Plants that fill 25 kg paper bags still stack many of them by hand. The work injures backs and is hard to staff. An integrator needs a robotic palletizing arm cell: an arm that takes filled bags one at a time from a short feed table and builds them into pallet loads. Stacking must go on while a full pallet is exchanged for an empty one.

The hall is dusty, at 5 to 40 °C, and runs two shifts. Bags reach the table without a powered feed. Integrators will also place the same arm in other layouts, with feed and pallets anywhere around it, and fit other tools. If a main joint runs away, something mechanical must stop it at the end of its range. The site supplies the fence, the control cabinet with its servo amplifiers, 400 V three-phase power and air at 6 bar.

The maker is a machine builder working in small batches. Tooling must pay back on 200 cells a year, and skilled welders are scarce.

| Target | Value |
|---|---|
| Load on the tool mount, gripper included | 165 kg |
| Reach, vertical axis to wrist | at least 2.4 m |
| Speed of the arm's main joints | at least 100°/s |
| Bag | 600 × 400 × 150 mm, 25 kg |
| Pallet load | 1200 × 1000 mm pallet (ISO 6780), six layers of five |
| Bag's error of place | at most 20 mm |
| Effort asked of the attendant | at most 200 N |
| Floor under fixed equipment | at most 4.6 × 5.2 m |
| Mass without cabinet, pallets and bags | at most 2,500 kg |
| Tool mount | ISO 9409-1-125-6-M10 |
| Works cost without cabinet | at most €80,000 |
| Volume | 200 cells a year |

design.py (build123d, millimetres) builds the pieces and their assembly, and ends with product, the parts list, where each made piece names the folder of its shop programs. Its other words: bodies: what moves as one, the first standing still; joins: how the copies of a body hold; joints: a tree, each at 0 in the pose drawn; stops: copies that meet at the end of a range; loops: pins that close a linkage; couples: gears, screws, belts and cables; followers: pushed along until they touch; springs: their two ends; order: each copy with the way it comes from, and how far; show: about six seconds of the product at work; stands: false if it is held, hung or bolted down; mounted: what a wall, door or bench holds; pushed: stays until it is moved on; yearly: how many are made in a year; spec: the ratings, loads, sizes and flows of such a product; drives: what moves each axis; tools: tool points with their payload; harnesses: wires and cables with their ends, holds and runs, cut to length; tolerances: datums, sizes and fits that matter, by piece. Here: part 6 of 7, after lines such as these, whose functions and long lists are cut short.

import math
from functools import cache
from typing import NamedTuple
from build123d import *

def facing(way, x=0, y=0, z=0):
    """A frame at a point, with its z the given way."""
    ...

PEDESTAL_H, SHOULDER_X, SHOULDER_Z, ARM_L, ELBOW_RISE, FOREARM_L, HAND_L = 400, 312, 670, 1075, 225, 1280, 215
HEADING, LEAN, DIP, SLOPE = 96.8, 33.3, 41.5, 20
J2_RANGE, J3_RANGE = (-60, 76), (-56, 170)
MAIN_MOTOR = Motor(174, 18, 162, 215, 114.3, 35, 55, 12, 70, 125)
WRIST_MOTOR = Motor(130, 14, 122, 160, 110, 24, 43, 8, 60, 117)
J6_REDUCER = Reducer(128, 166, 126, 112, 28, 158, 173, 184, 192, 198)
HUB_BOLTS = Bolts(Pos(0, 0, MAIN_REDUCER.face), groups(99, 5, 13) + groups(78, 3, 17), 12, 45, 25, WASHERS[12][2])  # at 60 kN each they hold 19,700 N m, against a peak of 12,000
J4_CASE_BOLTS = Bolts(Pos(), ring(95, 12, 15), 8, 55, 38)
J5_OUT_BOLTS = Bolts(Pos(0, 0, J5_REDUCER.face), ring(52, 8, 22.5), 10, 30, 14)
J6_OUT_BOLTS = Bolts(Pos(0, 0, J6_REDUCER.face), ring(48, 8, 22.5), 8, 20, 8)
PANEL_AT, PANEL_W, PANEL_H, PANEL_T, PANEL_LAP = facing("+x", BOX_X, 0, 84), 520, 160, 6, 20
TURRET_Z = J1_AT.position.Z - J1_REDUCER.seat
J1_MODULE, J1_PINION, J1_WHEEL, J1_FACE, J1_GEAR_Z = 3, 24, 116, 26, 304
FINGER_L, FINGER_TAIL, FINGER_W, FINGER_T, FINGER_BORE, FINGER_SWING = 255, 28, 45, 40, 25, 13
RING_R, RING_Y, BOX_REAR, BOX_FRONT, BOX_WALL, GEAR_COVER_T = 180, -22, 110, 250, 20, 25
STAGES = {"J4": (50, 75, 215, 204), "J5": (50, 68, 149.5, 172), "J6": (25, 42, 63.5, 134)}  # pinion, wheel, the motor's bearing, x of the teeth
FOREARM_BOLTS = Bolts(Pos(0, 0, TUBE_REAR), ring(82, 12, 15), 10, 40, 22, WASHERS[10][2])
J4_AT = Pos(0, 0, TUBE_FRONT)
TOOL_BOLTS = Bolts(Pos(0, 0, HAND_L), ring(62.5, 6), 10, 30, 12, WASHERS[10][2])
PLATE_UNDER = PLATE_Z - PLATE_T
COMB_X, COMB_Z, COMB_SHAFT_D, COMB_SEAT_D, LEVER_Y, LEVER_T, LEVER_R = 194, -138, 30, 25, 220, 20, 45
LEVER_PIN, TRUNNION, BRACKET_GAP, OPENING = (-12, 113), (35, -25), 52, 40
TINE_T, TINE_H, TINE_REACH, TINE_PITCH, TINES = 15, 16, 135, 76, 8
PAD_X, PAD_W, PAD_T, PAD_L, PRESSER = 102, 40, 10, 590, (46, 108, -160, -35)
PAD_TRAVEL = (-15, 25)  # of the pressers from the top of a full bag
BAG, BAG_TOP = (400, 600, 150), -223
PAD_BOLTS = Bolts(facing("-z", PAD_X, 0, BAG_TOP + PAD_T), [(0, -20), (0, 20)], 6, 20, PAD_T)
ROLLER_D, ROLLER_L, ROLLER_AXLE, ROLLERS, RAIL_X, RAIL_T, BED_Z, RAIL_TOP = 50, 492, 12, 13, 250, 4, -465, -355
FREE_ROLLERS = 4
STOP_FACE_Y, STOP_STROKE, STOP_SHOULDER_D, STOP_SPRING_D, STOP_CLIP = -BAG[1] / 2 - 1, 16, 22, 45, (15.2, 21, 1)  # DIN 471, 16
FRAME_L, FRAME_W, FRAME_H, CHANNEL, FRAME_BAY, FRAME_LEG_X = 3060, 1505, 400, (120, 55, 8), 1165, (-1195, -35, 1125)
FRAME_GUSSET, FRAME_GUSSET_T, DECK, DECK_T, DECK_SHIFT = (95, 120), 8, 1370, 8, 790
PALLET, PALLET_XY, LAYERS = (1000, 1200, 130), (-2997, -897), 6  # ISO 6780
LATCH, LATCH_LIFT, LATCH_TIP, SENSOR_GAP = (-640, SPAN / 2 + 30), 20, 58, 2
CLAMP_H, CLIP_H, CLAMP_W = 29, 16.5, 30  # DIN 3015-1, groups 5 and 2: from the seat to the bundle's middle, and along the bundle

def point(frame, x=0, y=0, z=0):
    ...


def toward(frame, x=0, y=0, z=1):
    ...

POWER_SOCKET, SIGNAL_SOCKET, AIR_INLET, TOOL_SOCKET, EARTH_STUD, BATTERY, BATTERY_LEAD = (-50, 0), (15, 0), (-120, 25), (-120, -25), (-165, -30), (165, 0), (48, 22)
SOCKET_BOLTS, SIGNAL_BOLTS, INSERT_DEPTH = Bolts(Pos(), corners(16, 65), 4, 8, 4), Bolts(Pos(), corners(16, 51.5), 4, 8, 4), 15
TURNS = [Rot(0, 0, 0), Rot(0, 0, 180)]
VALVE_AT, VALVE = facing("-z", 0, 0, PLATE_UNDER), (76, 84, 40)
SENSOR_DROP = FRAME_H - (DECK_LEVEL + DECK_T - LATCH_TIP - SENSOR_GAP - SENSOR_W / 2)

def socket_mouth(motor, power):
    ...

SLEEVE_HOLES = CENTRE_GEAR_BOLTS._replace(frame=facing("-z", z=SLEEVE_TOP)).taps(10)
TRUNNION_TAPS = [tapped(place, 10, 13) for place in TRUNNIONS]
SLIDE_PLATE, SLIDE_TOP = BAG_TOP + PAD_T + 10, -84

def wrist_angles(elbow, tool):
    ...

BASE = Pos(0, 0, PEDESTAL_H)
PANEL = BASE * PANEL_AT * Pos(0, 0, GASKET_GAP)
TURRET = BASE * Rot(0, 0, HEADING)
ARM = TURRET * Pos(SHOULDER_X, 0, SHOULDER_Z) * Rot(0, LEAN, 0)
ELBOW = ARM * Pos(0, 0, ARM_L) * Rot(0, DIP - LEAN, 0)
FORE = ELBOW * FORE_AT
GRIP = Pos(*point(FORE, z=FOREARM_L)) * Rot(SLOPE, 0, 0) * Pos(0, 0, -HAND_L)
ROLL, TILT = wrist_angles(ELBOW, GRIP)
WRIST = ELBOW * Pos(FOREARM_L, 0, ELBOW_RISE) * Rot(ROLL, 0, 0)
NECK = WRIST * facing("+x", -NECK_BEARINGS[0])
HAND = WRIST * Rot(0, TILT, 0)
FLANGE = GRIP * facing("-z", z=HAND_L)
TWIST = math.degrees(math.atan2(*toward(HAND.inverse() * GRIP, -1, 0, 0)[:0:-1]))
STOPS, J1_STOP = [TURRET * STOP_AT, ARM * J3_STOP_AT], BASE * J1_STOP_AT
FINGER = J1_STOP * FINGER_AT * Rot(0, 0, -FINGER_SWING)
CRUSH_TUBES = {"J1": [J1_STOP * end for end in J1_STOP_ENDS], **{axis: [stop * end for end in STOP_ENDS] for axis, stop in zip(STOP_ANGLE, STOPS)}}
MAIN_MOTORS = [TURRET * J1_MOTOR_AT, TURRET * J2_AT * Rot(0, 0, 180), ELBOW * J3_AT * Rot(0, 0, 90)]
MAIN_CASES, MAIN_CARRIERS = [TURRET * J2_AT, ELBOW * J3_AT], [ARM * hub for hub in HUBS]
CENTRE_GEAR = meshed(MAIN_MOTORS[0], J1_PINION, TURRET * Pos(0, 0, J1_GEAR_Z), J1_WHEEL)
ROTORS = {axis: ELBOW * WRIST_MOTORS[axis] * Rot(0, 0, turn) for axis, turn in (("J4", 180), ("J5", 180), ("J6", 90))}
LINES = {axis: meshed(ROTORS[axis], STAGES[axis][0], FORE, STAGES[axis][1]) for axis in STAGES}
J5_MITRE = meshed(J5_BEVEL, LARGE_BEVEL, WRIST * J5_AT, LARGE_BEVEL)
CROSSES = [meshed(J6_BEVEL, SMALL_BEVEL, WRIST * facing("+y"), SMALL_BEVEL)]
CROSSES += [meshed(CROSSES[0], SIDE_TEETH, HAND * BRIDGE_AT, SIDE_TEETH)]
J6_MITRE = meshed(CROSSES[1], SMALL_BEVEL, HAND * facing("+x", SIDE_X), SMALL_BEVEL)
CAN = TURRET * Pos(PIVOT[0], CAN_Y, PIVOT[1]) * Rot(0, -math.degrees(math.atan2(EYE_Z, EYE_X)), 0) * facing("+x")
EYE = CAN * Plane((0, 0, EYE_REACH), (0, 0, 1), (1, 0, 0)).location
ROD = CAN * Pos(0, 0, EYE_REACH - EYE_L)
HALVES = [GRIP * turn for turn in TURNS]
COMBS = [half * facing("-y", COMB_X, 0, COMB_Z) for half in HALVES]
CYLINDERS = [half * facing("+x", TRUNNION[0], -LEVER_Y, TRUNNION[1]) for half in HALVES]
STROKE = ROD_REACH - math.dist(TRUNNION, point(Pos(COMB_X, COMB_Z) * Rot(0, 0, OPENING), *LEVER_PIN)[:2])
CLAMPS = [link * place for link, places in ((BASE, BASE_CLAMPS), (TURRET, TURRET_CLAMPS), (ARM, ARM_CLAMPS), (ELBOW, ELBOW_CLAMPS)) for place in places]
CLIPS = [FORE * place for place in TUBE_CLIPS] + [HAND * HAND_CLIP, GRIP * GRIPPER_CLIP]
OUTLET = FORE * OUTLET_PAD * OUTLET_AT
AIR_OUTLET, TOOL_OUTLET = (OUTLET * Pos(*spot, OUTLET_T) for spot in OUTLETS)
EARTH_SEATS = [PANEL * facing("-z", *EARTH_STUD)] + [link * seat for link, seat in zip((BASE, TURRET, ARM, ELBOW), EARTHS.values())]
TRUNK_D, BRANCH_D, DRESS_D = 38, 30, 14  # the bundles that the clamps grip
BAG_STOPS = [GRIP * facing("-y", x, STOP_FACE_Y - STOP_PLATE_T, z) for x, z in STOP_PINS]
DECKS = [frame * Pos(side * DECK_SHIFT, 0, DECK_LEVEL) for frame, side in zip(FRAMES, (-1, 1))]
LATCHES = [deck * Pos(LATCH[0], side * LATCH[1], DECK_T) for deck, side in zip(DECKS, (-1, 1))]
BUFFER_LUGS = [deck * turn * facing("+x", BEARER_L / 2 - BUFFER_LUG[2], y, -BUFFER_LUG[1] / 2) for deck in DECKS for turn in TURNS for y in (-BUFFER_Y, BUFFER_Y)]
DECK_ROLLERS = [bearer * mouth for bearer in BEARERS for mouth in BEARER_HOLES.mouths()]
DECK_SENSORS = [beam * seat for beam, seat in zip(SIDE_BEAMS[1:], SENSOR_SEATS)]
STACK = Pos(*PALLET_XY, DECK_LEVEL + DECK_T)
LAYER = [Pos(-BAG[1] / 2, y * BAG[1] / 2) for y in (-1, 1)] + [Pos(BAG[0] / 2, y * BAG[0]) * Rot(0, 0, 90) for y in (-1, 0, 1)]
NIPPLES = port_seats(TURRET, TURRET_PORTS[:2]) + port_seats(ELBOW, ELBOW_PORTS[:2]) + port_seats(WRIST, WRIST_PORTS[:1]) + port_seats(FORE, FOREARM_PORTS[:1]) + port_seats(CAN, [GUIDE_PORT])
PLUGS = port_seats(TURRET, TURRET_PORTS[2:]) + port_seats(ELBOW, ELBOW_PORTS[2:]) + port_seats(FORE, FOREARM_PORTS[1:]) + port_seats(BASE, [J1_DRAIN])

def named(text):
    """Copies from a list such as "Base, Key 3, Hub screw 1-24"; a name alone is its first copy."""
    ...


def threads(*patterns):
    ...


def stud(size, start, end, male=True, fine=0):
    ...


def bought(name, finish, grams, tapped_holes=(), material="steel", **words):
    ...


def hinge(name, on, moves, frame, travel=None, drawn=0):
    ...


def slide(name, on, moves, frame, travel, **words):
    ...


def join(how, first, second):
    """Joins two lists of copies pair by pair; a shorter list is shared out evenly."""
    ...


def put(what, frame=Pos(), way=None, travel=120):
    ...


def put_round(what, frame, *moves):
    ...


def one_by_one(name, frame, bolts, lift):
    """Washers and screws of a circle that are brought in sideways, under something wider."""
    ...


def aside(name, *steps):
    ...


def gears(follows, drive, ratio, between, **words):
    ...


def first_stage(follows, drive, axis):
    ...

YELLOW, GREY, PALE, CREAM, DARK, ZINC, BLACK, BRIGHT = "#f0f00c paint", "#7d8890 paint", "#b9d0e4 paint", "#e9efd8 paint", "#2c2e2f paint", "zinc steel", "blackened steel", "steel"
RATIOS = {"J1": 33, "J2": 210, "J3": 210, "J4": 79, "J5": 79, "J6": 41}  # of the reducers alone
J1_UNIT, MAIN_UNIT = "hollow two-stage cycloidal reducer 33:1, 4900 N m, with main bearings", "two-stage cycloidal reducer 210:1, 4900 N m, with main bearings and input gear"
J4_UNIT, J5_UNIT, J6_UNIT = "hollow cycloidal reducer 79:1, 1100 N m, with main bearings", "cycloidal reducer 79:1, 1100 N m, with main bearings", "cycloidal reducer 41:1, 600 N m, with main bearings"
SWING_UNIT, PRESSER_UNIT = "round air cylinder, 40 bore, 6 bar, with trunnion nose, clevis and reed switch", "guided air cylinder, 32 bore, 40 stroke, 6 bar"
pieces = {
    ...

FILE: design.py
    "J1 reducer discs": bought(J1_UNIT, BRIGHT, 16000), "J1 reducer input": bought(J1_UNIT, BRIGHT, 4000, threads(SLEEVE_HOLES)),
    "Main reducer case": bought(MAIN_UNIT, BLACK, 15000), "Main reducer carrier": bought(MAIN_UNIT, BRIGHT, 15000, threads(HUB_BOLTS.taps())),
    "Main reducer discs": bought(MAIN_UNIT, BRIGHT, 16000), "Main reducer input": bought(MAIN_UNIT, BRIGHT, 1300),
    "J4 reducer case": bought(J4_UNIT, BLACK, 4400), "J4 reducer carrier": bought(J4_UNIT, BRIGHT, 6600), "J4 reducer input": bought(J4_UNIT, BRIGHT, 1000),
    "J5 reducer case": bought(J5_UNIT, YELLOW, 3800), "J5 reducer carrier": bought(J5_UNIT, BRIGHT, 6300, threads(J5_OUT_BOLTS.taps())), "J5 reducer input": bought(J5_UNIT, BRIGHT, 600),
    "J6 reducer case": bought(J6_UNIT, BLACK, 1800), "J6 reducer carrier": bought(J6_UNIT, BRIGHT, 3300, threads(J6_OUT_BOLTS.taps())), "J6 reducer input": bought(J6_UNIT, BRIGHT, 250),
    "Panel socket": bought("modular heavy-duty panel socket with flange seal, size 24B, six push-in pin modules with screen clamps, up to 690 V 40 A", "grey paint", 320, material="aluminium"),
    "Signal socket": bought("screened heavy-duty panel socket with flange seal, size 16B, female 18-pole signal insert, 50 V 5 A", "grey paint", 230, material="aluminium"),
    "Battery box": bought("battery box with four 1.5 V cells and leads, 6 V", "black plastic", 400, material="ABS"),
    **{name: bought("bulkhead push-in fitting, 8 mm", "nickel", 40, [stud(16, 0, -16, fine=1.5)], "brass") for name in ("Air inlet", "Air outlet")},
    "Tool socket": bought("screened M12 panel feed-through, 8 pins, 30 V 2 A", "nickel", 30, [stud(16, 0, -16, fine=1.5)], "brass"),
    "Bulkhead nut": bought("lock nut M16 x 1.5", "nickel", 8, [stud(16, 5, 0, False, 1.5)], "brass"),
    "Swing cylinder barrel": bought(SWING_UNIT, "aluminium", 750, threads(*TRUNNION_TAPS), "aluminium"), "Swing cylinder rod": bought(SWING_UNIT, "chrome", 450),
    "Presser cylinder body": bought(PRESSER_UNIT, "#aab4c0 paint", 1300, material="aluminium"), "Presser cylinder slide": bought(PRESSER_UNIT, "chrome", 850, threads(PAD_BOLTS.taps(10))),
    "Valve block": bought("valve block 24 V 2 W: two 5/2 solenoid valves, a 2 bar regulator for the pressers, check valves and three sensor inputs", "aluminium", 600, material="aluminium"),
    "Bag sensor": bought("diffuse photoelectric sensor 24 V 0.5 W", "black plastic", 30, material="ABS"),
    "Deck sensor": bought("inductive safety sensor 24 V 0.5 W, side-sensing to 4 mm, two outputs", "black plastic", 40, material="PBT"),
    "Pipe grommet": bought("half of a split cable grommet 106 x 39", "black rubber", 35, material="rubber NBR"),
    **{name: bought(f"cable clamp DIN 3015, rubber-lined to {size} mm", "black plastic", 3 * size, material="PP") for name, size in (("Trunk clamp", TRUNK_D), ("Branch clamp", BRANCH_D), ("Hose clamp", DRESS_D))},
    "Roller": bought("gravity conveyor roller 50 x 492, sprung 12 axle", ZINC, 1400),
    "Brake roller": bought("conveyor brake roller 50 x 492 with a grey polyurethane coat, governed to 0.4 m/s, 12 axle locked in the rails", "#c3c9d0 plastic", 1900),
    "Pallet": bought("wooden pallet 1200 x 1000", "#eed2a0 paint", 25000, material="pine", prop=True),
    "Bag": bought("filled bag 600 x 400 x 150", "#ecc694 paint", 25000, material="paper", prop=True),
    "Gripped bag": bought("filled white bag 600 x 400 x 150", "#f2f0ec paint", 25000, material="paper", prop=True),
}

bodies = {
    "ground": named("Base"),
    "turret": named("Turret, J1 reducer case, J1 O-ring, J1 case screw 1-12, J1 lip seal, J1 pinion bearing outer, Main motor stator 1-2, Main motor bearing 1-4, Main motor brake 1-2, Main motor encoder 1-2, "
                    "Main motor O-ring 1-2, Main motor screw 1-8, Main reducer case, Main reducer O-ring, Main case screw 1-16, J2 stop, J2 crush tube 1-2, Stop screw 1-2, Stop dowel, Stop buffer 1-2, Pivot pin 1-2, Pin nipple 1-2, Pin screw 1-6, "
                    "Grease nipple 1-2, Grease plug 1-2, Pipe grommet 1-2, Trunk clamp 2, Branch clamp 1-2, Clamp screw 3-8, Earth lock washer 3, Earth screw 3"),
    "lower arm": named("Lower arm, Main reducer carrier 1-2, Main reducer discs 1-2, Hub screw 1-48, Hub plug 1-2, Rod pin, Pin nipple 3, Pin screw 7-9, J3 stop, J3 crush tube 1-2, Stop screw 3-4, Stop dowel 2, Stop buffer 3-4, "
                       "Hub washer 1-48, Branch clamp 3-4, Clamp screw 9-12, Earth lock washer 4, Earth screw 4"),
    "forearm": named("Elbow housing, Main motor stator 3, Main motor bearing 5-6, Main motor brake 3, Main motor encoder 3, Main motor O-ring 3, Main motor screw 9-12, Main reducer case 2, Main reducer O-ring 2, "
                     "Main case screw 17-32, Wrist motor stator 1-3, Wrist motor bearing 1-3, Wrist motor brake 1-3, Wrist motor encoder 1-3, Wrist motor O-ring 1-3, Wrist motor screw 1-12, J4 shaft bearing outer, "
                     "Gear cover, Gear cover screw 1-10, Forearm, Forearm screw 1-12, J4 reducer case, J4 O-ring, J4 seal ring, J4 lip seal, J4 case screw 1-12, Grease nipple 3-4, "
                     "Gear cover dowel 1-2, Gear cover diamond pin, Bearing retainer, Retainer screw 1-4, Forearm washer 1-12, Shaft lip seal, Grease nipple 6, Outlet bracket, Outlet screw 1-2, Air outlet, Tool socket 2, Bulkhead nut 3-4, "
                     "Grease plug 3-5, Branch clamp 5, Clamp screw 13-14, Hose clamp 1-2, Hose clamp screw 1-4, Earth lock washer 5, Earth screw 5"),
    "wrist": named("Wrist body, J4 reducer carrier, J4 carrier screw 1-8, Wrist end cap, Bevel bearing outer 1-2, Support bearing outer, J5 reducer case, J5 O-ring, J5 case screw 1-12, Grease nipple 5, Wrist grease plug"),
    "hand": named("Tilting housing, J5 reducer carrier, J5 carrier screw 1-8, J5 dowel, J5 diamond pin, Side lip seal, Bevel bearing outer 3, Side bearing outer 1-2, Side cover, Side cover screw 1-8, "
                  "J6 reducer case, J6 O-ring, J6 case screw 1-6, Side trunnion, Side trunnion screw 1-6, Support bearing inner, Knuckle bearing outer, Side cover dowel, Side cover diamond pin, "
                  "Hose clamp 3, Hose clamp screw 5-6, Wrist grease plug 2-3"),
    "gripper": named("Tool flange, J6 reducer carrier, J6 carrier screw 1-8, Tool dowel, Gripper adapter, Tool screw 1-6, Gripper column, Gripper gusset 1-2, Gripper plate, Cylinder bracket 1-4, "
                     "Presser hanger 1-2, Bearing block 1-4, Block screw 1-8, Comb bush 1-4, Presser cylinder body 1-2, Presser screw 1-8, Valve block, Bag sensor, Valve screw 1-4, "
                     "Tool washer 1-6, Bracket bush 1-4, Hose clamp 4, Hose clamp screw 7-8"),
    "J1 centre gear": named("Centre gear, J1 reducer input, Centre gear screw 1-6"),
    "J1 rotor": named("Main motor rotor, J1 pinion, Main end washer, J1 pinion screw, J1 pinion bearing inner, J1 pinion circlip"),
    **{f"J{k + 1} rotor": named(f"Main motor rotor {k + 1}, Main reducer input {k}, Input gear screw {k}") for k in (1, 2)},
    **{f"{axis} rotor": named(f"Wrist motor rotor {k}, {axis} pinion, Wrist end washer {k}, Pinion screw {k}") for k, axis in enumerate(STAGES, 1)},
    "J4 shaft": named("J4 shaft, J4 wheel, Low key, J4 wheel circlip, J5 steady bearing inner, J5 steady bearing outer, J4 shaft bearing inner, J5 shaft bearing outer, J4 reducer input"),
    "J5 shaft": named("J5 shaft, J5 wheel, Low key 2, Set screw, J5 wheel circlip, J6 steady bearing inner, J6 steady bearing outer, J5 shaft bearing inner, J6 shaft bearing outer, J5 coupling, "
                      "J5 bevel shaft, J6 shaft bearing outer 2, Needle cup, Bevel bearing inner 1-2, Circlip"),
    "J6 shaft": named("J6 shaft, J6 wheel, Small key, Set screw 2, J6 shaft bearing inner, J6 coupling, J6 bevel shaft, J6 shaft bearing inner 2"),
    "J6 shaft with J5": named("Needle cage"), "J5 rotor with J4": named("Wrist motor bearing 4"),
    "J6 rotor with J4": named("Wrist motor bearing 5"), "J6 rotor with J5": named("Wrist motor bearing 6"),
    "J5 input": named("J5 reducer input, J5 mitre gear, Large key, Set screw 3"),
    "J6 input": named("J6 reducer input, J6 mitre gear, Small key 2, Set screw 4"),
    "cross shaft 1": named("Cross shaft, Side gear, Low key 3, Knuckle bearing inner, Side bearing inner"),
    "cross shaft 2": named("Cross shaft 2, Side gear 2, Low key 4, Bevel bearing inner 3, Side bearing inner 2"),
    "balancer": named("Balancer can, Balancer cover, Balancer screw 1-8, Balancer cap, Cap screw 1-4, Rod guide, Grease nipple 7, Pivot bush 1-2, Outer spring, Middle spring, Inner spring"),
    "balancer rod": named("Balancer rod, Rod eye, Eye bush, Spring plate, Rod nut"),
    **{f"comb {k}": named(f"Comb shaft {k}, Long lever {k}, Lever bush {k}, Short lever {k}, Large key {2 * k}-{2 * k + 1}, Lever cap {2 * k - 1}-{2 * k}, Lever screw {2 * k - 1}-{2 * k}, Comb bar {k}, "
                          f"Lever cap screw {12 * k - 11}-{12 * k}, Bar screw {4 * k - 3}-{4 * k}, Tine {8 * k - 7}-{8 * k}, Tine screw {8 * k - 7}-{8 * k}") for k in (1, 2)},
    **{f"barrel {k}": named(f"Swing cylinder barrel {k}, Trunnion screw {2 * k - 1}-{2 * k}") for k in (1, 2)},
    **{f"piston {k}": named(f"Swing cylinder rod {k}, Clevis pin {k}, Clevis circlip {k}") for k in (1, 2)},
    **{f"presser {k}": named(f"Presser cylinder slide {k}, Presser bar {k}, Presser bar screw {2 * k - 1}-{2 * k}") for k in (1, 2)},
    "bag": named("Gripped bag"), "J1 stop": named("J1 stop"), "bag stop": named("Stop plate, Stop pin 1-2, Stop circlip 1-2"),
    **{f"deck {k}": named(f"Deck {k}, Deck bearer {2 * k - 1}-{2 * k}, Deck rib {5 * k - 4}-{5 * k}, Deck roller {8 * k - 7}-{8 * k}, Deck roller nut {8 * k - 7}-{8 * k}, "
                          f"Buffer lug {4 * k - 3}-{4 * k}, Deck buffer {4 * k - 3}-{4 * k}, Deck handle {k}, Index bolt body {k}{load}")
       for k, load in ((1, f", Pallet, Bag 1-{5 * LAYERS}"), (2, ""))},
    **{f"index bolt {k}": named(f"Index bolt pin {k}") for k in (1, 2)},
}


def stance(tool):
    x, y, z = point(tool, z=HAND_L)
    out, up, fore = math.hypot(x, y) - SHOULDER_X, z - PEDESTAL_H - SHOULDER_Z, math.hypot(FOREARM_L, ELBOW_RISE)
    heading, span = math.degrees(math.atan2(y, x)) % 360, math.hypot(out, up)
    lean = math.atan2(out, up) - math.acos((ARM_L ** 2 + span ** 2 - fore ** 2) / (2 * ARM_L * span))
    dip = math.degrees(math.atan2(ELBOW_RISE, FOREARM_L) - math.atan2(up - ARM_L * math.cos(lean), out - ARM_L * math.sin(lean)))
    elbow = Rot(0, 0, heading) * Rot(0, dip, 0)
    roll, tilt = wrist_angles(elbow, tool)
    turns = [math.degrees(math.atan2(*toward(hand.inverse() * frame, 1, 0, 0)[:0:-1])) for hand, frame in ((elbow * Rot(roll, tilt, 0), tool), (HAND, GRIP))]
    angles = heading - HEADING, math.degrees(lean) - LEAN, math.degrees(lean) - dip - LEAN + DIP, roll - ROLL, tilt - TILT, (turns[0] - turns[1] + 180) % 360 - 180
    return {f"J{k}": round(angle, 2) for k, angle in enumerate(angles, 1)}


# The tines' tips dip as they swing out. The bag is let go from where they pass 10 over its neighbours in the layer, and the pressers send it down flat.
TINE_DIP = math.hypot(TINE_REACH, COMB_Z - BAG_TOP + BAG[2] + TINE_H) - (COMB_Z - BAG_TOP + BAG[2])
DROP = round(BAG[2] + TINE_DIP + 10)
DROP_AT = STACK * Pos(2 * DECK_SHIFT, 0, PALLET[2] + (LAYERS + 1) * BAG[2] + DROP - BAG_TOP + 1) * TURNS[1] * LAYER[3] * TURNS[1]
AT_STACK, OPEN, DECK_IN = stance(DROP_AT), {"piston 1": -STROKE, "piston 2": -STROKE}, {"deck 1": 2 * DECK_SHIFT}
ABOVE = stance(DROP_AT * Pos(0, 0, 150))
WAITING = ABOVE | OPEN  # the arm has let its bag go, while the next one arrives or a deck is moved

# J3 is counted from the lower arm: with J2's 136 degrees, its 226 give the forearm 362 against the horizon (-132 to +230).
joints = [
    hinge("J1", "ground", "turret", TURRET * Pos(0, 0, TURRET_Z), (-180, 180), HEADING - 180),
    hinge("J2", "turret", "lower arm", ARM * facing("+y"), J2_RANGE, LEAN),
    hinge("J3", "lower arm", "forearm", ELBOW * facing("-y"), J3_RANGE, LEAN - DIP),
    hinge("J4", "forearm", "wrist", FORE * J4_AT, (-360, 360), ROLL),
    hinge("J5", "wrist", "hand", WRIST * facing("+y"), (-125, 125), TILT),
    hinge("J6", "hand", "gripper", FLANGE * Pos(0, 0, J6_REDUCER.seat), (-360, 360), TWIST),
    hinge("J1 centre gear", "turret", "J1 centre gear", CENTRE_GEAR),
    *[hinge(f"J{k} rotor", on, f"J{k} rotor", frame) for k, on, frame in zip(range(1, 5), ["turret"] * 2 + ["forearm"] * 2, [*MAIN_MOTORS, ROTORS["J4"]])],
    hinge("J4 shaft", "forearm", "J4 shaft", FORE * Pos(0, 0, BOX_FRONT)), hinge("J5 shaft", "wrist", "J5 shaft", NECK),
    hinge("J5 input", "wrist", "J5 input", J5_MITRE), hinge("J6 input", "hand", "J6 input", J6_MITRE),
    *[hinge(f"cross shaft {k}", "hand", f"cross shaft {k}", cross) for k, cross in enumerate(CROSSES, 1)],
    *[hinge(body, on, body, frame) for frame, chain in ((NECK, ("wrist", "J6 shaft with J5", "J6 shaft")), (ROTORS["J5"], ("forearm", "J5 rotor with J4", "J5 rotor")),
                                                        (ROTORS["J6"], ("forearm", "J6 rotor with J4", "J6 rotor with J5", "J6 rotor"))) for on, body in zip(chain, chain[1:])],
    hinge("balancer swing", "turret", "balancer", CAN * facing("+x")),
    slide("balancer stroke", "balancer", "balancer rod", ROD, (-27, 150)),
    *[hinge(f"comb {k}", "gripper", f"comb {k}", comb, (0, OPENING)) for k, comb in enumerate(COMBS, 1)],
    *[hinge(f"barrel {k}", "gripper", f"barrel {k}", cylinder * facing("+x")) for k, cylinder in enumerate(CYLINDERS, 1)],
    *[slide(f"piston {k}", f"barrel {k}", f"piston {k}", cylinder, (-STROKE, 0)) for k, cylinder in enumerate(CYLINDERS, 1)],
    *[slide(f"presser {k}", "gripper", f"presser {k}", half * Pos(PAD_X, 0, SLIDE_TOP), PAD_TRAVEL) for k, half in enumerate(HALVES, 1)],
    # The bag lies on the tines and falls freely when they open; nothing guides it
    slide("bag", "gripper", "bag", GRIP * facing("-z", z=BAG_TOP), (0, DROP), loose=True, after=AT_STACK | OPEN | DECK_IN),
    hinge("J1 stop", "ground", "J1 stop", FINGER, (0, 2 * FINGER_SWING)),

    slide("bag stop", "ground", "bag stop", BAG_STOPS[0], (0, STOP_STROKE), after=WAITING),
    *[slide(f"deck {k}", "ground", f"deck {k}", deck * facing(way), (0, 2 * DECK_SHIFT), after=WAITING | {f"index bolt {k}": LATCH_LIFT}, lifts_off=True) for k, deck, way in zip((1, 2), DECKS, ("+x", "-x"))],
    *[slide(f"index bolt {k}", f"deck {k}", f"index bolt {k}", latch, (0, LATCH_LIFT), after=WAITING) for k, latch in enumerate(LATCHES, 1)],
]

couples = [
    gears("J1 centre gear", "J1", -RATIOS["J1"], "J1 reducer input, J1 reducer carrier", unit=True),
    gears("J1 rotor", "J1 centre gear", J1_WHEEL / J1_PINION, "J1 pinion, Centre gear"),
    gears("J2 rotor", "J2", RATIOS["J2"], "Main reducer input, Main reducer carrier", unit=True),
    gears("J3 rotor", "J3", RATIOS["J3"], "Main reducer input 2, Main reducer carrier 2", unit=True),
    gears("J4 shaft", "J4", RATIOS["J4"], "J4 reducer input, J4 reducer carrier", unit=True),
    gears("J5 input", "J5", -RATIOS["J5"], "J5 reducer input, J5 reducer carrier", unit=True),
    gears("J5 shaft", "J5 input", 1, "J5 bevel shaft, J5 mitre gear"),
    gears("J6 input", "J6", RATIOS["J6"], "J6 reducer input, J6 reducer carrier", unit=True),
    gears("cross shaft 2", "J6 input", -1, "Cross shaft 2, J6 mitre gear"),
    gears("cross shaft 1", "cross shaft 2", -1, "Side gear 1-2"),
    gears("J6 shaft", "cross shaft 1", 1, "J6 bevel shaft, Cross shaft"),
    gears("J6 shaft with J5", "J5", 1, "J6 bevel shaft, Cross shaft"),
    *[first_stage(f"{axis} rotor", f"{axis} shaft", axis) for axis in STAGES],
    first_stage("J5 rotor with J4", "J4", "J5"), first_stage("J6 rotor with J4", "J4", "J6"), first_stage("J6 rotor with J5", "J6 shaft with J5", "J6"),
]

joins = [
    *[pair for end in ("foot", "top") for pair in join("weld", f"Pedestal {end}", "Pedestal side 1-2, Pedestal front corner 1-2, Pedestal rear corner 1-2, Pedestal front, Pedestal rear")],
    *[pair for end in ("front", "rear") for pair in join("weld", "Pedestal side 1-2", f"Pedestal {end} corner 1-2")],
    *join("press", "J1 lip seal, J4 lip seal, Shaft lip seal", "Turret, J4 seal ring, Forearm"),
    *join("snap", "J1 pinion circlip, J4 wheel circlip, J5 wheel circlip, Stop circlip 1-2", "J1 pinion, J4 wheel, J5 wheel, Stop pin 1-2"),
    *join("press", "J4 wheel, J5 wheel, J6 wheel, Side gear 1-2, J5 mitre gear, J6 mitre gear", "J4 shaft, J5 shaft, J6 shaft, Cross shaft 1-2, J5 reducer input, J6 reducer input"),
    *join("press", "J5 steady bearing outer, J6 steady bearing outer, Bracket bush 1-4, Lever bush 1-2", "J4 shaft, J5 shaft, Cylinder bracket 2, Cylinder bracket 1, Cylinder bracket 4, Cylinder bracket 3, Long lever 1-2"),
    *join("press", "Base dowel 1-2, J1 stop dowel 1-2, Gear cover dowel, Gear cover diamond pin, Side cover dowel, Side cover diamond pin", "Pedestal top, Base, Elbow housing, Tilting housing"),
    *join("press", "Stop dowel 1-2, Gear cover dowel 2", "Turret, Lower arm, Gear cover"), *join("glue", "Pipe grommet 1-2", "Turret"),
    *join("weld", "J1 stop post 1-2", "J1 stop plate"), *join("weld", "J1 crush tube 1-2", "J1 stop post 1-2"), *join("weld", "J2 crush tube 1-2, J3 crush tube 1-2", "J2 stop, J3 stop"),
    *join("glue", "J1 buffer 1-2, Stop buffer 1-4", "J1 crush tube 1-2, J2 crush tube 1-2, J3 crush tube 1-2"), *join("glue", "Support bearing inner", "Side trunnion"),
    *join("press", "J1 pinion bearing inner, J4 shaft bearing inner, J5 shaft bearing inner, J6 shaft bearing inner 1-2", "J1 pinion, J4 shaft, J5 shaft, J6 shaft, J6 bevel shaft"),
    *join("press", "J4 shaft bearing outer, J5 shaft bearing outer, J6 shaft bearing outer", "Gear cover, J4 wheel, J5 wheel"),
    *join("press", "J6 shaft bearing outer 2, Needle cup, Bevel bearing inner 1-2", "J5 bevel shaft"), *join("snap", "Circlip", "J5 bevel shaft"),
    *join("press", "Bevel bearing outer 1-2, Support bearing outer, Wrist end cap", "Wrist body"), *join("press", "Bevel bearing outer 3", "Tilting housing"),
    *join("press", "Knuckle bearing outer, Side lip seal", "Side trunnion"),
    *[pair for name in ("Knuckle bearing inner, Bevel bearing inner 3", "Side bearing inner 1-2") for pair in join("press", name, "Cross shaft 1-2")],
    *join("press", "Side bearing outer 1-2", "Side cover"),
    *join("press", "Rod guide, Eye bush", "Balancer cover, Rod eye"), *join("press", "Pivot bush 1-2", "Balancer can"), *join("press", "Comb bush 1-4", "Bearing block 1-4"),
    *join("press", "J5 dowel, J5 diamond pin", "Tilting housing"), *join("press", "Tool dowel", "Tool flange"), *join("snap", "Clevis circlip 1-2", "Clevis pin 1-2"),
    # m6 in H7 may have play: the two diamond pins that stand in through holes are set with retaining compound, which also keeps their lands in line
    *join("glue", "J5 diamond pin", "Tilting housing"), *join("glue", "Tool dowel", "Tool flange"),
    *join("weld", "Gripper plate", "Gripper column, Gripper gusset 1-2, Cylinder bracket 1-4, Presser hanger 1-2"), *join("weld", "Gripper adapter", "Gripper column, Gripper gusset 1-2"),
    *join("weld", "Short leg 1-2", "Table stringer 1-2"), *join("weld", "Long leg 1-2", "Table stringer 1-2"), *join("weld", "Short leg 1-2, Long leg 1-2, Table stringer 1-2", "Table rung 1-3"),
    *join("weld", "Table sleeve 1-4", "Table stringer 1-2"), *join("weld", "Table sleeve 5-8, Table stringer 1-2", "End rung"), *join("weld", "Table rung 1-2", "Table brace"), *join("weld", "Stop pin 1-2", "Stop plate"),
    *join("weld", "Table foot 1-4", "Short leg 1-2, Long leg 1-2"), *join("weld", "Frame foot 1-12", "Frame leg 1-12"),
    *join("weld", "Frame side 1-4", "Frame end 1-2, Frame end 1-4, Frame end 3-4"), *join("weld", "Frame side 1-4", "Frame cross 1-3, Frame cross 1-6, Frame cross 4-6"),
    *join("weld", "Frame track 1-8", ", ".join(f"Frame cross {k}-{k + 1}" for k in (1, 2, 2, 1, 4, 5, 5, 4))),
    *join("weld", "Frame side 1-4", "Frame leg 1-12"), *join("weld", "Frame leg 1-12", "Frame gusset 1-24"), *join("weld", "Frame side 1-4", "Frame gusset 1-24"),
    *join("weld", "Track kerb 1-4", "Frame track 1-8"), *join("weld", "Deck stop 1-8", "Frame end 1-4"),
    *join("weld", "Deck 1-2", "Deck bearer 1-4"), *join("weld", "Deck 1-2", "Deck rib 1-10"), *join("weld", "Deck 1-2", "Buffer lug 1-8"), *join("weld", "Deck 1-2", "Deck handle 1-2"),
    *join("rests", "Pallet", "Deck"), *join("rests", "Bag 1-5", "Pallet"),
    *[[f"Bag-{5 * k + 5 + upper}", f"Bag-{5 * k + lower}", "rests"] for k in range(LAYERS - 1) for upper, lowers in enumerate(((4, 5), (3, 4), (2, 5), (1, 2, 4), (1, 3)), 1) for lower in lowers],
]


def bearing(name, k=1):
    return f"{name} bearing inner {k}, {name} bearing outer {k}"


def servo(size, k):
    return ", ".join(f"{size} motor {part} {k}" for part in ("stator", "rotor", "brake", "encoder")) + f", {size} motor bearing {2 * k - 1}-{2 * k}"


def wrist_reducer(axis, frame):
    return [put(f"{axis} reducer case, {axis} reducer carrier, {axis} reducer input"), put(f"{axis} O-ring", frame, "-z")]


def main_drive(k):
    """The reducer and motor of J2 (1) or J3 (2), into their housing."""
    at = MAIN_CASES[k - 1]
    return [aside(f"main reducer {k}", put(", ".join(f"Main reducer {part} {k}" for part in ("case", "carrier", "discs", "input"))), put(f"Main reducer O-ring {k}", at, "-z")),
            put(f"@main reducer {k}", at, "+z", 500), put(f"Main case screw {16 * k - 15}-{16 * k}", at, "+z"), put(f"Main motor O-ring {k + 1}", at, "-z", 300),
            put(servo("Main", k + 1), at, "-z", 400), put(f"Main motor screw {4 * k + 1}-{4 * k + 4}", at, "-z", 300), put(f"Input gear screw {k}", at, "+z")]


def wrist_drive(k, axis):
    at = ROTORS[axis]
    return [aside(f"{axis} motor", put(servo("Wrist", k)), put(f"Wrist motor O-ring {k}, {axis} pinion", at, "+z"), put(f"Wrist end washer {k}", at, "+z"), put(f"Pinion screw {k}", at, "+z")),
            put(f"@{axis} motor", at, "-z", 420), put(f"Wrist motor screw {4 * k - 3}-{4 * k}", at, "-z", 220)]


def cross_shaft(k):
    at = CROSSES[k - 1]
    return [aside(f"cross {k}", put(f"Cross shaft {k}"), put(bearing("Knuckle") if k == 1 else bearing("Bevel", 3), at, "+z"), put(f"Low key {2 + k}", at, "+x")), put(f"@cross {k}", at, "+z")]


def comb_steps(k):
    comb, half, cylinder, a, b = COMBS[k - 1], HALVES[k - 1], CYLINDERS[k - 1], 2 * k - 1, 2 * k
    ends = [step for n, way, arm, key in ((a, "+z", "Long", 1 + b), (b, "-z", "Short", 1 + a)) for step in (
        aside(f"block {n}", put(f"Bearing block {n}"), put(f"Comb bush {n}", comb, way)), put(f"@block {n}", comb, way), put(f"Large key {key}", comb, "+x"),
        put(f"{arm} lever {k}", comb, way), put(f"Lever cap {n}", comb, way), put(f"Lever screw {n}, Lever cap screw {6 * n - 5}-{6 * n}", comb, way))]
    return [put(f"Presser cylinder body {k}, Presser cylinder slide {k}", half, "-z", 200), put(f"Presser screw {4 * k - 3}-{4 * k}", half, "+x"),
            put(f"Presser bar {k}", half, "-z"), put(f"Presser bar screw {a}-{b}", half, "-z"),
            aside(f"comb shaft {k}", put(f"Comb shaft {k}"), *ends), put(f"@comb shaft {k}", half, "-z", 400), put(f"Block screw {4 * k - 3}-{4 * k}", half, "-z"),
            put(f"Bracket bush {a}", cylinder, "+x", 20), put(f"Bracket bush {b}, Lever bush {k}", cylinder, "-x", 30),
            put(f"Swing cylinder barrel {k}, Swing cylinder rod {k}", half, "+z"), put(f"Trunnion screw {a}", cylinder, "+x", 40), put(f"Trunnion screw {b}, Clevis pin {k}", cylinder, "-x"),
            put(f"Clevis circlip {k}", cylinder, "+x", 30),
            aside(f"tine comb {k}", put(f"Comb bar {k}"), put(f"Tine {8 * k - 7}-{8 * k}", half, "-x"), put(f"Tine screw {8 * k - 7}-{8 * k}", half, "+x")),
            put(f"@tine comb {k}", half, "+x", 250), put(f"Bar screw {4 * k - 3}-{4 * k}", half, "+x")]


def stop_steps(k):
    at, name, tubes = STOPS[k - 1], f"J{k + 1} stop", CRUSH_TUBES[f"J{k + 1}"]
    return [aside(name, put(name), *[put(f"J{k + 1} crush tube {n}", tube, "+z") for n, tube in enumerate(tubes, 1)], *[put(f"Stop buffer {n}", tube, "+z") for n, tube in enumerate(tubes, 2 * k - 1)]),
            put(f"Stop dowel {k}", at, "+z"), put(f"@{name}", at, "+z"), put(f"Stop screw {2 * k - 1}-{2 * k}", at, "+z")]


def clamp_steps(k):
    name = f"Trunk clamp {k}" if k < 3 else f"Branch clamp {k - 2}"
    return [put(name, CLAMPS[k - 1], "+z"), put(f"Clamp screw {2 * k - 1}-{2 * k}", CLAMPS[k - 1], "+z")]


order = [
    aside("pedestal", put("Pedestal foot"), put("Pedestal side 1-2", way="+z", travel=400), put("Pedestal front corner 1-2, Pedestal rear corner 1-2", way="+z", travel=400),
          put("Pedestal front, Pedestal rear", way="+z", travel=400), put("Pedestal top", way="+z")),
    put("@pedestal"), put("Base dowel 1-2", way="+z"),
    aside("swing unit",
          put("Turret"), put("J1 lip seal", way="-z"),
          aside("J1 reducer", put("J1 reducer case, J1 reducer carrier, J1 reducer discs, J1 reducer input"), put("J1 O-ring, Centre gear", way="+z"), put("Centre gear screw 1-6", way="+z")),
          put("@J1 reducer", way="-z"), put("J1 case screw 1-12", way="-z"), put("Base", way="-z"), put("J1 carrier screw 1-12", way="-z", travel=400),
          aside("pipe", put("Centre pipe"), put("Pipe O-ring", way="+z", travel=200)), put("@pipe", way="-z", travel=400),
          put("Pipe screw 1-4", way="-z", travel=220), put("Grease plug 6", way="-z", travel=220), put("Trunk clamp", way="-z"), put("Clamp screw 1-2", way="+x", travel=220)),
    put("@swing unit", way="+z"),
    *[put_round(f"Base {name} {k}-{k + 1}, Base {name} {k + 4}-{k + 5}", BASE, (0, 0, 70), (0, y, 0)) for name in ("washer", "screw") for k, y in ((1, 600), (3, -600))],
    aside("J1 stop unit", put("J1 stop plate"),
          *[step for k, tube in enumerate(CRUSH_TUBES["J1"], 1) for step in (aside(f"J1 post {k}", put(f"J1 stop post {k}"), put(f"J1 crush tube {k}", tube, "+z")), put(f"@J1 post {k}", J1_STOP, "+z"))],
          *[put_round(f"J1 buffer {k}", tube, (0, 0, 10), (100, 0, 0)) for k, tube in enumerate(CRUSH_TUBES["J1"], 1)], put("J1 stop", J1_STOP, "+z"), put("J1 stop pivot", J1_STOP, "+z")),
    put("@J1 stop unit", J1_STOP, "+z"), put("J1 stop screw 1-4", J1_STOP, "+z"), put("J1 stop dowel 1-2", J1_STOP, "+z"),
    *clamp_steps(2), *clamp_steps(3), *clamp_steps(4),
    aside("J1 motor", put(servo("Main", 1)), aside("J1 pinion", put("J1 pinion"), put(bearing("J1 pinion"), way="+z", travel=160), put("J1 pinion circlip", way="+z")), put("Main motor O-ring", way="-z"),
          put("@J1 pinion", way="-z"), put("Main end washer", way="-z", travel=160), put("J1 pinion screw", way="-z", travel=180)),
    put("@J1 motor", way="+z", travel=600), put("Main motor screw 1-4, Grease nipple, Grease plug", way="+z", travel=300),
    put("Grease nipple 2, Grease plug 2", TURRET, "-y"), *main_drive(1), *stop_steps(1),
    put("Lower arm", TURRET, "+y", 400), put("Hub washer 1-24", TURRET, "+y", 220), put("Hub screw 1-24, Hub plug 1-2", TURRET, "+y", 220), *clamp_steps(5), *clamp_steps(6), *stop_steps(2),
    aside("balancer unit",
          aside("spring pack", put("Balancer cover"), put("Rod guide", CAN, "+z"), put("Balancer rod", CAN, "+z", 540),
                aside("eye", put("Rod eye"), put("Eye bush", EYE, "+z")), put("@eye", CAN, "+z"),
                put("Outer spring, Middle spring, Inner spring", CAN, "-z", 460), put("Spring plate", CAN, "-z"), put("Rod nut", CAN, "-z")),
          put("@spring pack"), put("Balancer can", CAN, "-z", 500), put("Balancer screw 1-8", CAN, "+z"), put("Balancer cap", CAN, "-z"), put("Cap screw 1-4", CAN, "-z"),
          put("Pivot bush", CAN, "+x"), put("Pivot bush 2", CAN, "-x"), put("Grease nipple 7", NIPPLES[6], "+z")),
    put_round("@balancer unit", CAN, (0, 0, -100), (0, 450, 0)),
    put("Pivot pin, Rod pin", TURRET, "+y", 200), put("Pin screw 1-3, Pin screw 7-9, Pin nipple, Pin nipple 3", TURRET, "+y"), put("Pivot pin 2", TURRET, "-y"), put("Pin screw 4-6, Pin nipple 2", TURRET, "-y"),
    aside("upper arm",
          put("Elbow housing"), *main_drive(2),
          aside("shaft pack", put("Gear cover"), put(bearing("J4 shaft"), FORE, "-z"), put("Bearing retainer", FORE, "-z"), put("Retainer screw 1-4", FORE, "-z"),
                put("J4 shaft", FORE, "+z"), put("Low key", LINES["J4"], "+x"), put("J4 wheel", FORE, "-z"), put(bearing("J5 shaft"), FORE, "-z"), put("J4 wheel circlip", FORE, "-z"),
                put("J5 shaft", FORE, "+z", 820), put(bearing("J5 steady"), FORE, "+z"), put_round("Low key 2", LINES["J5"], (5, 0, 0), (0, 0, -60)), put("J5 wheel", FORE, "-z"), put(bearing("J6 shaft"), FORE, "-z"),
                put("J5 wheel circlip", FORE, "-z"), put("J6 shaft", FORE, "+z", 960), put(bearing("J6 steady"), FORE, "+z"), put("Small key", LINES["J6"], "+x"), put("J6 wheel", FORE, "-z"),
                put("J6 coupling", FORE, "+z"), put("Set screw 2", LINES["J6"], "-x"), put("J5 coupling", FORE, "+z"), put("Set screw", LINES["J5"], "-x")),
          put("Gear cover dowel, Gear cover diamond pin", FORE, "+z"), put("@shaft pack", FORE, "+z", 140), put("Gear cover screw 1-10, Gear cover dowel 2", FORE, "+z"), put("Forearm", FORE, "+z", 900),
          *one_by_one("Forearm", FORE, FOREARM_BOLTS, 60), put("Shaft lip seal", FORE, "+z", 260), put("Grease nipple 6", NIPPLES[5], "+z"),
          put("Grease nipple 3", NIPPLES[2], "+z", 30), put("Grease nipple 4", ELBOW, "+z"), *[put(f"Grease plug {k}", PLUGS[k - 1], "+z") for k in (3, 4, 5)],
          *clamp_steps(7), put("Hose clamp 1-2", CLIPS[0], "+z"), put("Hose clamp screw 1-4", CLIPS[0], "+z"),
          put("Outlet bracket", OUTLET, "+y"), put("Outlet screw 1-2", OUTLET, "+y"), put("Air outlet, Tool socket 2", OUTLET, "+z", 60), put("Bulkhead nut 3-4", OUTLET, "-z", 60)),
    put("@upper arm", TURRET, "-y", 200), put("Hub washer 25-48", TURRET, "+y", 200), put("Hub screw 25-48", TURRET, "+y", 200),
    aside("wrist unit",
          put("Wrist body"), put(bearing("Bevel", 2), WRIST, "-x", 160),
          aside("bevel shafts", put("J5 bevel shaft"), put(bearing("Bevel"), WRIST, "-x"), put("Needle cage, Needle cup", WRIST, "-x"), put(bearing("J6 shaft", 2), WRIST, "+x"),
                put("J6 bevel shaft", WRIST, "+x", 180)),
          put("@bevel shafts", WRIST, "+x", 300), put("Circlip", WRIST, "-x", 150), put("Wrist end cap", WRIST, "+x"), put("Grease nipple 5", WRIST, "+z"), put("Wrist grease plug", WRIST, "-z"),
          aside("J5 reducer", *wrist_reducer("J5", J5_MITRE), put("Large key", J5_MITRE, "+x"), put("J5 mitre gear", J5_MITRE, "-z"), put("Set screw 3", J5_MITRE, "-x")),
          put("@J5 reducer", WRIST, "-y"), put("J5 case screw 1-12", WRIST, "-y"),
          put(bearing("Support"), WRIST, "+y"), put("Tilting housing", HAND, "+x", 220), put("Side trunnion", HAND, "+y"), put("Side trunnion screw 1-6", HAND, "+y"),
          put("J5 dowel, J5 diamond pin, J5 carrier screw 1-8", HAND, "-y"), *cross_shaft(1), *cross_shaft(2), put("Side lip seal", HAND, "+y"),
          put("Side gear 1", HAND, "+y"), put("Side gear 2", HAND, "+y"), put(bearing("Side"), HAND, "+y"), put(bearing("Side", 2), HAND, "+y"),
          put("Side cover dowel, Side cover diamond pin", HAND, "+y"), put("Side cover", HAND, "+y"), put("Side cover screw 1-8", HAND, "+y"), put("Wrist grease plug 2", HAND, "+z"), put("Wrist grease plug 3", HAND, "-z"),
          aside("J6 reducer", *wrist_reducer("J6", J6_MITRE), put("Small key 2", J6_MITRE, "+x"), put("J6 mitre gear", J6_MITRE, "-z"), put("Set screw 4", J6_MITRE, "-x")),
          put("@J6 reducer", HAND, "+x"), put("J6 case screw 1-6", HAND, "+x"), put("Tool flange", HAND, "+x"), put("J6 carrier screw 1-8, Tool dowel", HAND, "+x"),
          aside("J4 reducer", *wrist_reducer("J4", FORE), aside("J4 seal", put("J4 seal ring"), put("J4 lip seal", FORE, "-z")), put("@J4 seal", FORE, "+z")),
          put("@J4 reducer", FORE, "-z"), put("J4 carrier screw 1-8", FORE, "-z")),
    # The wrist goes on before its motors, so that the three shafts turn freely into their splines.
    put("@wrist unit", FORE, "+z", 240), *one_by_one("J4 case", FORE, J4_CASE_BOLTS, 60), *[step for k, axis in enumerate(STAGES, 1) for step in wrist_drive(k, axis)],
    put("Hose clamp 3", HAND, "-y"), put("Hose clamp screw 5-6", HAND, "-y"),
    aside("gripper frame", put("Gripper plate"), put("Gripper column, Cylinder bracket 1-4", GRIP, "+z"), put("Gripper gusset 1-2", GRIP, "+z"), put("Gripper adapter", GRIP, "+z"), put("Presser hanger 1-2", GRIP, "-z")),
    put("@gripper frame", GRIP, "-z"), *one_by_one("Tool", FLANGE, TOOL_BOLTS, 32), put("Hose clamp 4", GRIP, "+z", 50), put("Hose clamp screw 7-8", GRIP, "+z", 50),
    put("Valve block, Bag sensor", GRIP, "-z"), put("Valve screw 1-4", GRIP, "-z"), *comb_steps(1), *comb_steps(2),
    put("Panel gasket", PANEL, "+z"), *[put(f"Earth {name} {k}", seat, "+z", 60) for k, seat in enumerate(EARTH_SEATS[1:], 2) for name in ("lock washer", "screw")],
    aside("panel", put("Connector panel"), put("Panel socket, Signal socket, Battery box, Air inlet, Tool socket", PANEL, "+z"), put("Socket screw 1-10", PANEL, "+z"),
          put("Bulkhead nut 1-2, Earth lock washer, Board spacer 1-4", PANEL, "-z"), put("Earth screw, Encoder board", PANEL, "-z"), put("Board screw 1-4", PANEL, "-z")),
    put("@panel", PANEL, "+z"), put("Panel screw 1-8", PANEL, "+z"), put("Hatch gasket", way="+x"), put("Pedestal hatch", way="+x"), put("Hatch screw 1-10", way="+x"),
    *[put_round(f"Pipe grommet {k}", TURRET * turn, (0, 0, 20), (0, -45, 0)) for k, turn in enumerate(TURNS, 1)],
    put("Gripped bag", GRIP, "+y", 700),
    aside("roller table",
          aside("table frame", put("Short leg 1-2, Long leg 1-2"), put("Table foot 1-4", way="-z"), put("Table rung 1-2", way="+z"), put("Table brace", way="+z"), put("Table stringer 1-2", GRIP, "+z"), put("Table rung 3, End rung", GRIP, "+z"),
                put("Table sleeve 1-8", GRIP, "+z")),
          put("@table frame"), aside("bed", put("Left rail"), put(f"Roller 1-{FREE_ROLLERS}, Brake roller 1-{ROLLERS - FREE_ROLLERS}", way="+x"), put("Right rail", way="+x")), put("@bed", GRIP, "+z"),
          aside("end stop", put("Stop plate"), put("Stop pin 1-2", GRIP, "-y"), put("Stop spring 1-2", GRIP, "-y"), put("End plate", GRIP, "-y"), put("Stop circlip 1-2", GRIP, "-y")),
          put("@end stop", GRIP, "+z", 250),
          put_round("Table screw 1-2", GRIP, (0, 0, 60), (-200, 0, 0)), put_round("Table screw 3-4", GRIP, (0, 0, 60), (200, 0, 0)),
          put("End washer 1-4", GRIP, "+z", 250), put("End screw 1-4", GRIP, "+z", 300), put_round("Table nut 1-2", GRIP, (0, 0, -15), (-200, 0, 0)),
          put_round("Table nut 3-4", GRIP, (0, 0, -15), (200, 0, 0)), put_round("Table nut 5-8", GRIP, (0, 0, -20), (0, -200, 0))),
    {"put": ["@roller table"], "path": [toward(GRIP, 0, 0, -200), [0, 1500, 0]]},
    aside("frames", put("Frame side 1-4"), put("Frame end 1-4, Frame cross 1-6", way="+z", travel=150), put("Frame track 1-8", way="+z", travel=150),
          put("Frame leg 1-12", way="-z"), put("Frame gusset 1-24, Frame foot 1-12", way="-z", travel=300), put("Track kerb 1-4, Deck stop 1-8", way="+z"),
          *[put(name, at, "+z") for k, at in enumerate(DECK_SENSORS, 1) for name in (f"Deck sensor {k}", f"Deck sensor screw {2 * k - 1}-{2 * k}")]),
    put("@frames", way="-x"),
    aside("decks", put("Deck 1-2"), put("Deck bearer 1-4, Buffer lug 1-8", way="-z"), put("Deck rib 1-10", way="-z"), put("Deck handle 1-2", way="+z"), *[put(f"Deck buffer {k}-{k + 1}", BUFFER_LUGS[k], "+z") for k in (1, 3, 5, 7)],
          *[put(f"{name} {k}-{k + 3}", DECK_ROLLERS[k], way) for name, way in (("Deck roller", "+z"), ("Deck roller nut", "-z")) for k in (1, 5, 9, 13)]),
    put("@decks", way="+z"), *[put(f"Index bolt body {k}, Index bolt pin {k}", way="+z") for k in (1, 2)], put("Pallet", way="+z"),
    *[put(f"Bag {k}", way="+z", travel=200) for k in range(1, 5 * LAYERS + 1)],
]

# ======== Wiring
# The controller's cabinet is left out: its two cables, the tool cable and the air line plug into the base's panel.
# Rails: 400 V three-phase from the cabinet's six servo amplifiers, which limit it (J1 to J3 18 A, J4 to J6 7 A without end), and 90 V, 0.4 A a brake, by the power socket;
# 5 V, 0.9 A for the encoders by the signal socket, fused at 2 A on the board; 6 V back-up from the battery box, fused at 0.2 A;
# 24 V, 0.4 A for the gripper's two valves and three sensors by the tool socket, fused at 1 A in the cabinet; air at 6 bar. Both end at a bracket on the forearm,
# from where a dress pack of its own, which is changed as a wearing part, crosses the wrist in two slack loops.
# The two deck sensors take 24 V, 0.05 A from the cabinet's two-channel safety inputs, by their own leads.
# Earth comes by the power socket: a wire to each motor, and a wire to a screw of its own on panel, base, turret, lower arm and elbow housing.
# Every live core lies in a sheathed cable, and the trunk in a closed hose. Motor and tool screens end in their plugs' shells and in the panel's sockets;
# the encoders' screens go by the board's screen net and its brass spacers to the panel.
# A main motor's five leads enter their plug in one round, glue-lined shrink jacket, on which its gland seals and grips.
# Gaskets under panel and hatch and a grommet over the centre pipe close the room behind the panel; the pedestal is grouted to the floor, and the board varnished.
# Under J1 the trunk hangs in a loop in the pedestal, and rises 750 along the axis. Its clamps are closed with J1 at zero, so it twists 240 degrees a metre each way;
# its thickest cable bears 250.
# The stop buttons on cabinet, pendant and fence drop the amplifiers' contactors and the brake supply, and the spring brakes close.
AXES = range(1, 7)
MOTORS = [(f"Main motor stator-{k}", MAIN_MOTOR, at) for k, at in enumerate(MAIN_MOTORS, 1)] + [(f"Wrist motor stator-{k}", WRIST_MOTOR, at) for k, at in enumerate(ROTORS.values(), 1)]
CONTROLLER_NETS = ["+5V_IN"] * 2 + [f"SD{k}_P" for k in AXES] + ["SCREEN"] + ["GND"] * 2 + [f"SD{k}_N" for k in AXES]
PAIR_COLOURS = ["red", "pink", "blue", "orange", "green", "brown", "yellow", "violet"]  # each is twisted with a white core
MOTOR_PINS = {"U": "1", "V": "2", "PE": "3", "BK": "4", "BKC": "5", "W": "6"}  # the usual 5 + PE insert, whose third place is the earth contact
TOOL_CORES = {"+24V": "brown", "0V": "blue", "COMBS": "white", "PRESS": "green", "BAG": "yellow", "SHUT1": "grey", "SHUT2": "pink"}


def encoder_nets(axis):
    return ["+5V", "GND", f"SD{axis}_P", "SCREEN", "VBAT", "GND", f"SD{axis}_N"]


def end(copy, by, frame, **words):
    return {"on": copy, "by": by, "at": point(frame), "out": toward(frame), "row": toward(frame, 0, 1, 0), **words}


def lug(k, way):
    """A ring lug under an earth screw; the wire leaves the given way of the screw's frame."""
    return end(f"Earth screw-{k}", "ring M6", EARTH_SEATS[k - 1] * facing(way), row=toward(EARTH_SEATS[k - 1]))


def hold(copy, frame, height):
    return {"by": copy, "at": point(frame, z=height), "along": toward(frame, 1, 0, 0)}


def motor_cables(axis):
    """Power and brake. A main motor's phases are three single-core cables, which bear the twist in the centre pipe as one thick cable wouldn't."""
    def core(name, colour, amps):
        return [name if name == "PE" else f"{name}{axis}", MOTOR_PINS[name], MOTOR_PINS[name], colour, amps]
    phases = [core(phase, colour, 18 if axis < 4 else 7) for phase, colour in zip("UVW", ("brown", "black", "grey"))]
    power = [("1x4 screened PTFE", 6, [phase]) for phase in phases] if axis < 4 else [("4x1 screened PTFE", 7.2, phases + [core("PE", "green-yellow", 0)])]
    brake = ("2x0.5", 4.8, [core("BK", "red", 0.4), core("BKC", "blue", 0.4)])
    return [{"kind": f"{kind} robot cable 600 V", "d": d, "from": f"amp{axis}", "to": f"m{axis}", "cores": cores} for kind, d, cores in power + [brake]]


def encoder_cable(axis):
    colours = "red", "black", "green", "grey", "pink", "blue", "yellow"
    return {"kind": "6x0.25 screened twisted-pair robot cable", "d": 5.5, "from": f"b{axis}", "to": f"e{axis}",
            "cores": [[net, str(pin), str(pin), colour, 0.15] for pin, (net, colour) in enumerate(zip(encoder_nets(axis), colours), 1)]}


def tool_cable(start, finish):
    return {"kind": "8x0.25 screened robot cable", "d": 6, "from": start, "to": finish, "cores": [[net, str(pin), str(pin), colour, 0.4] for pin, (net, colour) in enumerate(TOOL_CORES.items(), 1)]}


def hose(start, finish, d):
    return {"kind": f"PU hose {d}x{d - 2}", "d": d, "from": start, "to": finish}


def sensor_cable(start, finish, signal):
    return {"kind": "3x0.14 cable", "d": 3.2, "from": start, "to": finish, "cores": [[net, pin, pin, colour, 0.03] for net, pin, colour in (("+24V", "1", "brown"), ("0V", "3", "blue"), (signal, "4", "black"))]}


def through(link, *spots):
    return [point(link, *spot) for spot in spots]


def branch(*via):
    """The run to a motor's plug; its power and brake cables lie in a shrink jacket."""
    return {"via": list(via), **({"cover": "shrink"} if via[-1].startswith("m") else {})}


def valve_port(half, x, row):
    return HALVES[half] * facing("+y", x, VALVE[1] / 2, PLATE_UNDER - row)


EXITS = [toward(TURRET), toward(TURRET, -1, 0, 0), toward(ELBOW), toward(FORE), toward(FORE), toward(ELBOW, 0, -1, 0)]  # of the motors' angled plugs
SENSOR_LEAD_D = 4.5
SENSOR_LEAD_X = CHANNEL[0] - CHANNEL[2] - SENSOR_DROP - SENSOR_LEAD_D / 2  # a deck sensor's lead lies in the frame's channel, on adhesive mounts
harnesses = [
    {"name": "Arm", "after": "Earth screw-5",
     "ends": {**{f"amp{k}": end("Panel socket-1", "spring", PANEL * facing("-z", POWER_SOCKET[0], 13 * (k - 3.5), PANEL_T - INSERT_DEPTH) * Rot(0, 0, 90), pitch=5, amps=40 if k < 4 else 16, keyed="size 24B, pins") for k in AXES},
              "pe": end("Panel socket-1", "spring", PANEL * facing("-z", POWER_SOCKET[0], 47, PANEL_T - INSERT_DEPTH) * Rot(0, 0, 90), pitch=8),
              **{f"lug{k}": lug(k, way) for k, way in ((3, "+x"), (4, "-y"), (5, "-y"))},
              **{f"b{k}": {"board": "Encoder board-1", "ref": f"J{k + 2}", "keyed": "numbered sleeves and stepped lengths"} for k in AXES},
              **{f"{kind}{k}": end(copy, plug, at * socket_mouth(motor, kind == "m"), exit=way, row=list(Vector(*way).cross(Vector(*toward(at, 1, 0, 0)))), keyed="the length of its branch") for k, (copy, motor, at), way in zip(AXES, MOTORS, EXITS)
                 for kind, plug in (("m", "M23 6" if motor is MAIN_MOTOR else "M17 6"), ("e", "M12 8"))},
              "air": end("Air inlet-1", "fitting", PANEL * facing("-z", *AIR_INLET, PANEL_T - 16)), "outlet": end("Air outlet-1", "fitting", AIR_OUTLET * facing("-z", z=-16)),
              "io": end("Tool socket-1", "M12 8", PANEL * facing("-z", *TOOL_SOCKET, PANEL_T - 16)), "tool": end("Tool socket-2", "M12 8", TOOL_OUTLET * facing("-z", z=-16))},
     "holds": {**{f"c{k}": hold(f"Trunk clamp-{k}" if k < 3 else f"Branch clamp-{k - 2}", clamp, CLAMP_H) for k, clamp in enumerate(CLAMPS, 1)},
               "h1": hold("Hose clamp-1", CLIPS[0], CLIP_H),
               "y": {"at": point(TURRET, 135, -115, 660), "along": toward(TURRET, 0.2, 0, -1)}},
     # The leads to the panel have a service loop: it is wired 200 off the base, face down, at push-in terminals and plugs.
     "runs": [*[{"via": [f"amp{k}", 390, *through(BASE, (300, -150, 50 + 14 * k)), "c1"], "cover": "sleeve"} for k in AXES],
              *[[f"b{k}", 370 + 10 * k, *through(BASE, (250, 150, 100)), "c1"] for k in AXES], *[[name, 390, *through(BASE, (250, -150, 100)), "c1"] for name in ("air", "io")],
              ["pe", 390, *through(BASE, (300, 80, 130)), "c1"], ["c2", 185, "lug3"], ["c5", 175, "lug4"], ["c7", 115, "lug5"],
              {"via": ["c1", 1510, *through(BASE, (244, 0, -200), (122, 0, -340), (0, 0, -220), (0, 0, 200), (0, 0, 370), (-35, -50, 510)), "c2"], "cover": "sleeve"},
              *[branch("c2", 480, *through(TURRET, (0, -125, 790), (130, -200, 790)), plug) for plug in ("m1", "e1")],
              {"via": ["c2", 370, *through(TURRET, (-20, -75, 740), (70, -95, 765)), "y", 295, *through(TURRET, (185, -112, 520)), "c3", 290, *through(TURRET, (440, -108, 545)), "c4"], "cover": "sleeve"},
              branch("y", 228, "m2"), branch("y", 248, "e2"),
              {"via": ["c4", 725, *through(TURRET, (470, -130, 850), (490, -30, 900)), "c5", 480, *through(ARM, (122, 100, 580), (150, 160, 690), (215, 195, 790)), "c6",
                       875, *through(ELBOW, (260, 290, 100), (220, 200, 370)), "c7"], "cover": "sleeve"},
              *[branch("c7", length, *through(ELBOW, *spots), f"{kind}{k}") for k, lengths, spots in
                ((3, (555, 560), [(190, -180, 370), (165, -235, 200)]), (4, (510, 550), [(175, -170, 380), (120, -225, 230)]),
                 (5, (390, 385), [(170, -150, 400), (90, -210, 320)]), (6, (390, 405), [(150, -120, 420), (30, -100, 410)])) for kind, length in zip("me", lengths)],
              {"via": ["c7", 480, *through(ELBOW, (235, -140, 380), (310, -135, 260)), "h1"], "cover": "sleeve"}, ["h1", 139, "outlet"], ["h1", 112, "tool"]],
     "wires": [["PE", f"amp{k}.{MOTOR_PINS['PE']}", f"m{k}.{MOTOR_PINS['PE']}", "4 mm2 green-yellow PTFE flex 600 V"] for k in (1, 2, 3)] + [["PE", f"pe.{k - 2}", f"lug{k}.1", "4 mm2 green-yellow flex"] for k in (3, 4, 5)],
     "cables": [*sum(map(motor_cables, AXES), []), *map(encoder_cable, AXES), hose("air", "outlet", 8), tool_cable("io", "tool")]},
    {"name": "Dress pack", "after": "Earth screw-5",
     "ends": {"outlet": end("Air outlet-1", "fitting", AIR_OUTLET * Pos(0, 0, 16)), "supply": end("Valve block-1", "fitting", valve_port(1, -26, 30)),
              "tool": end("Tool socket-2", "M12 8", TOOL_OUTLET * Pos(0, 0, 7)), "valves": end("Valve block-1", "M12 8", valve_port(1, 0, 30))},
     "holds": {f"h{k}": hold(f"Hose clamp-{k}", clip, CLIP_H) for k, clip in enumerate(CLIPS[1:], 2)},
     "runs": [["outlet", 147, "h2"], ["tool", 128, "h2"],
              {"via": ["h2", 1080, *through(ELBOW, (880, -220, 130), (1020, -400, 130), (1170, -300, 250)), "h3",
                       960, *through(GRIP, (250, 70, 30), (410, 20, 100), (330, -130, 0)), "h4"], "cover": "sleeve"},
              ["h4", 180, *through(GRIP, (38, -112, -96)), "supply"], ["h4", 180, *through(GRIP, (28, -135, -96)), "valves"]],
     "cables": [hose("outlet", "supply", 8), tool_cable("tool", "valves")]},
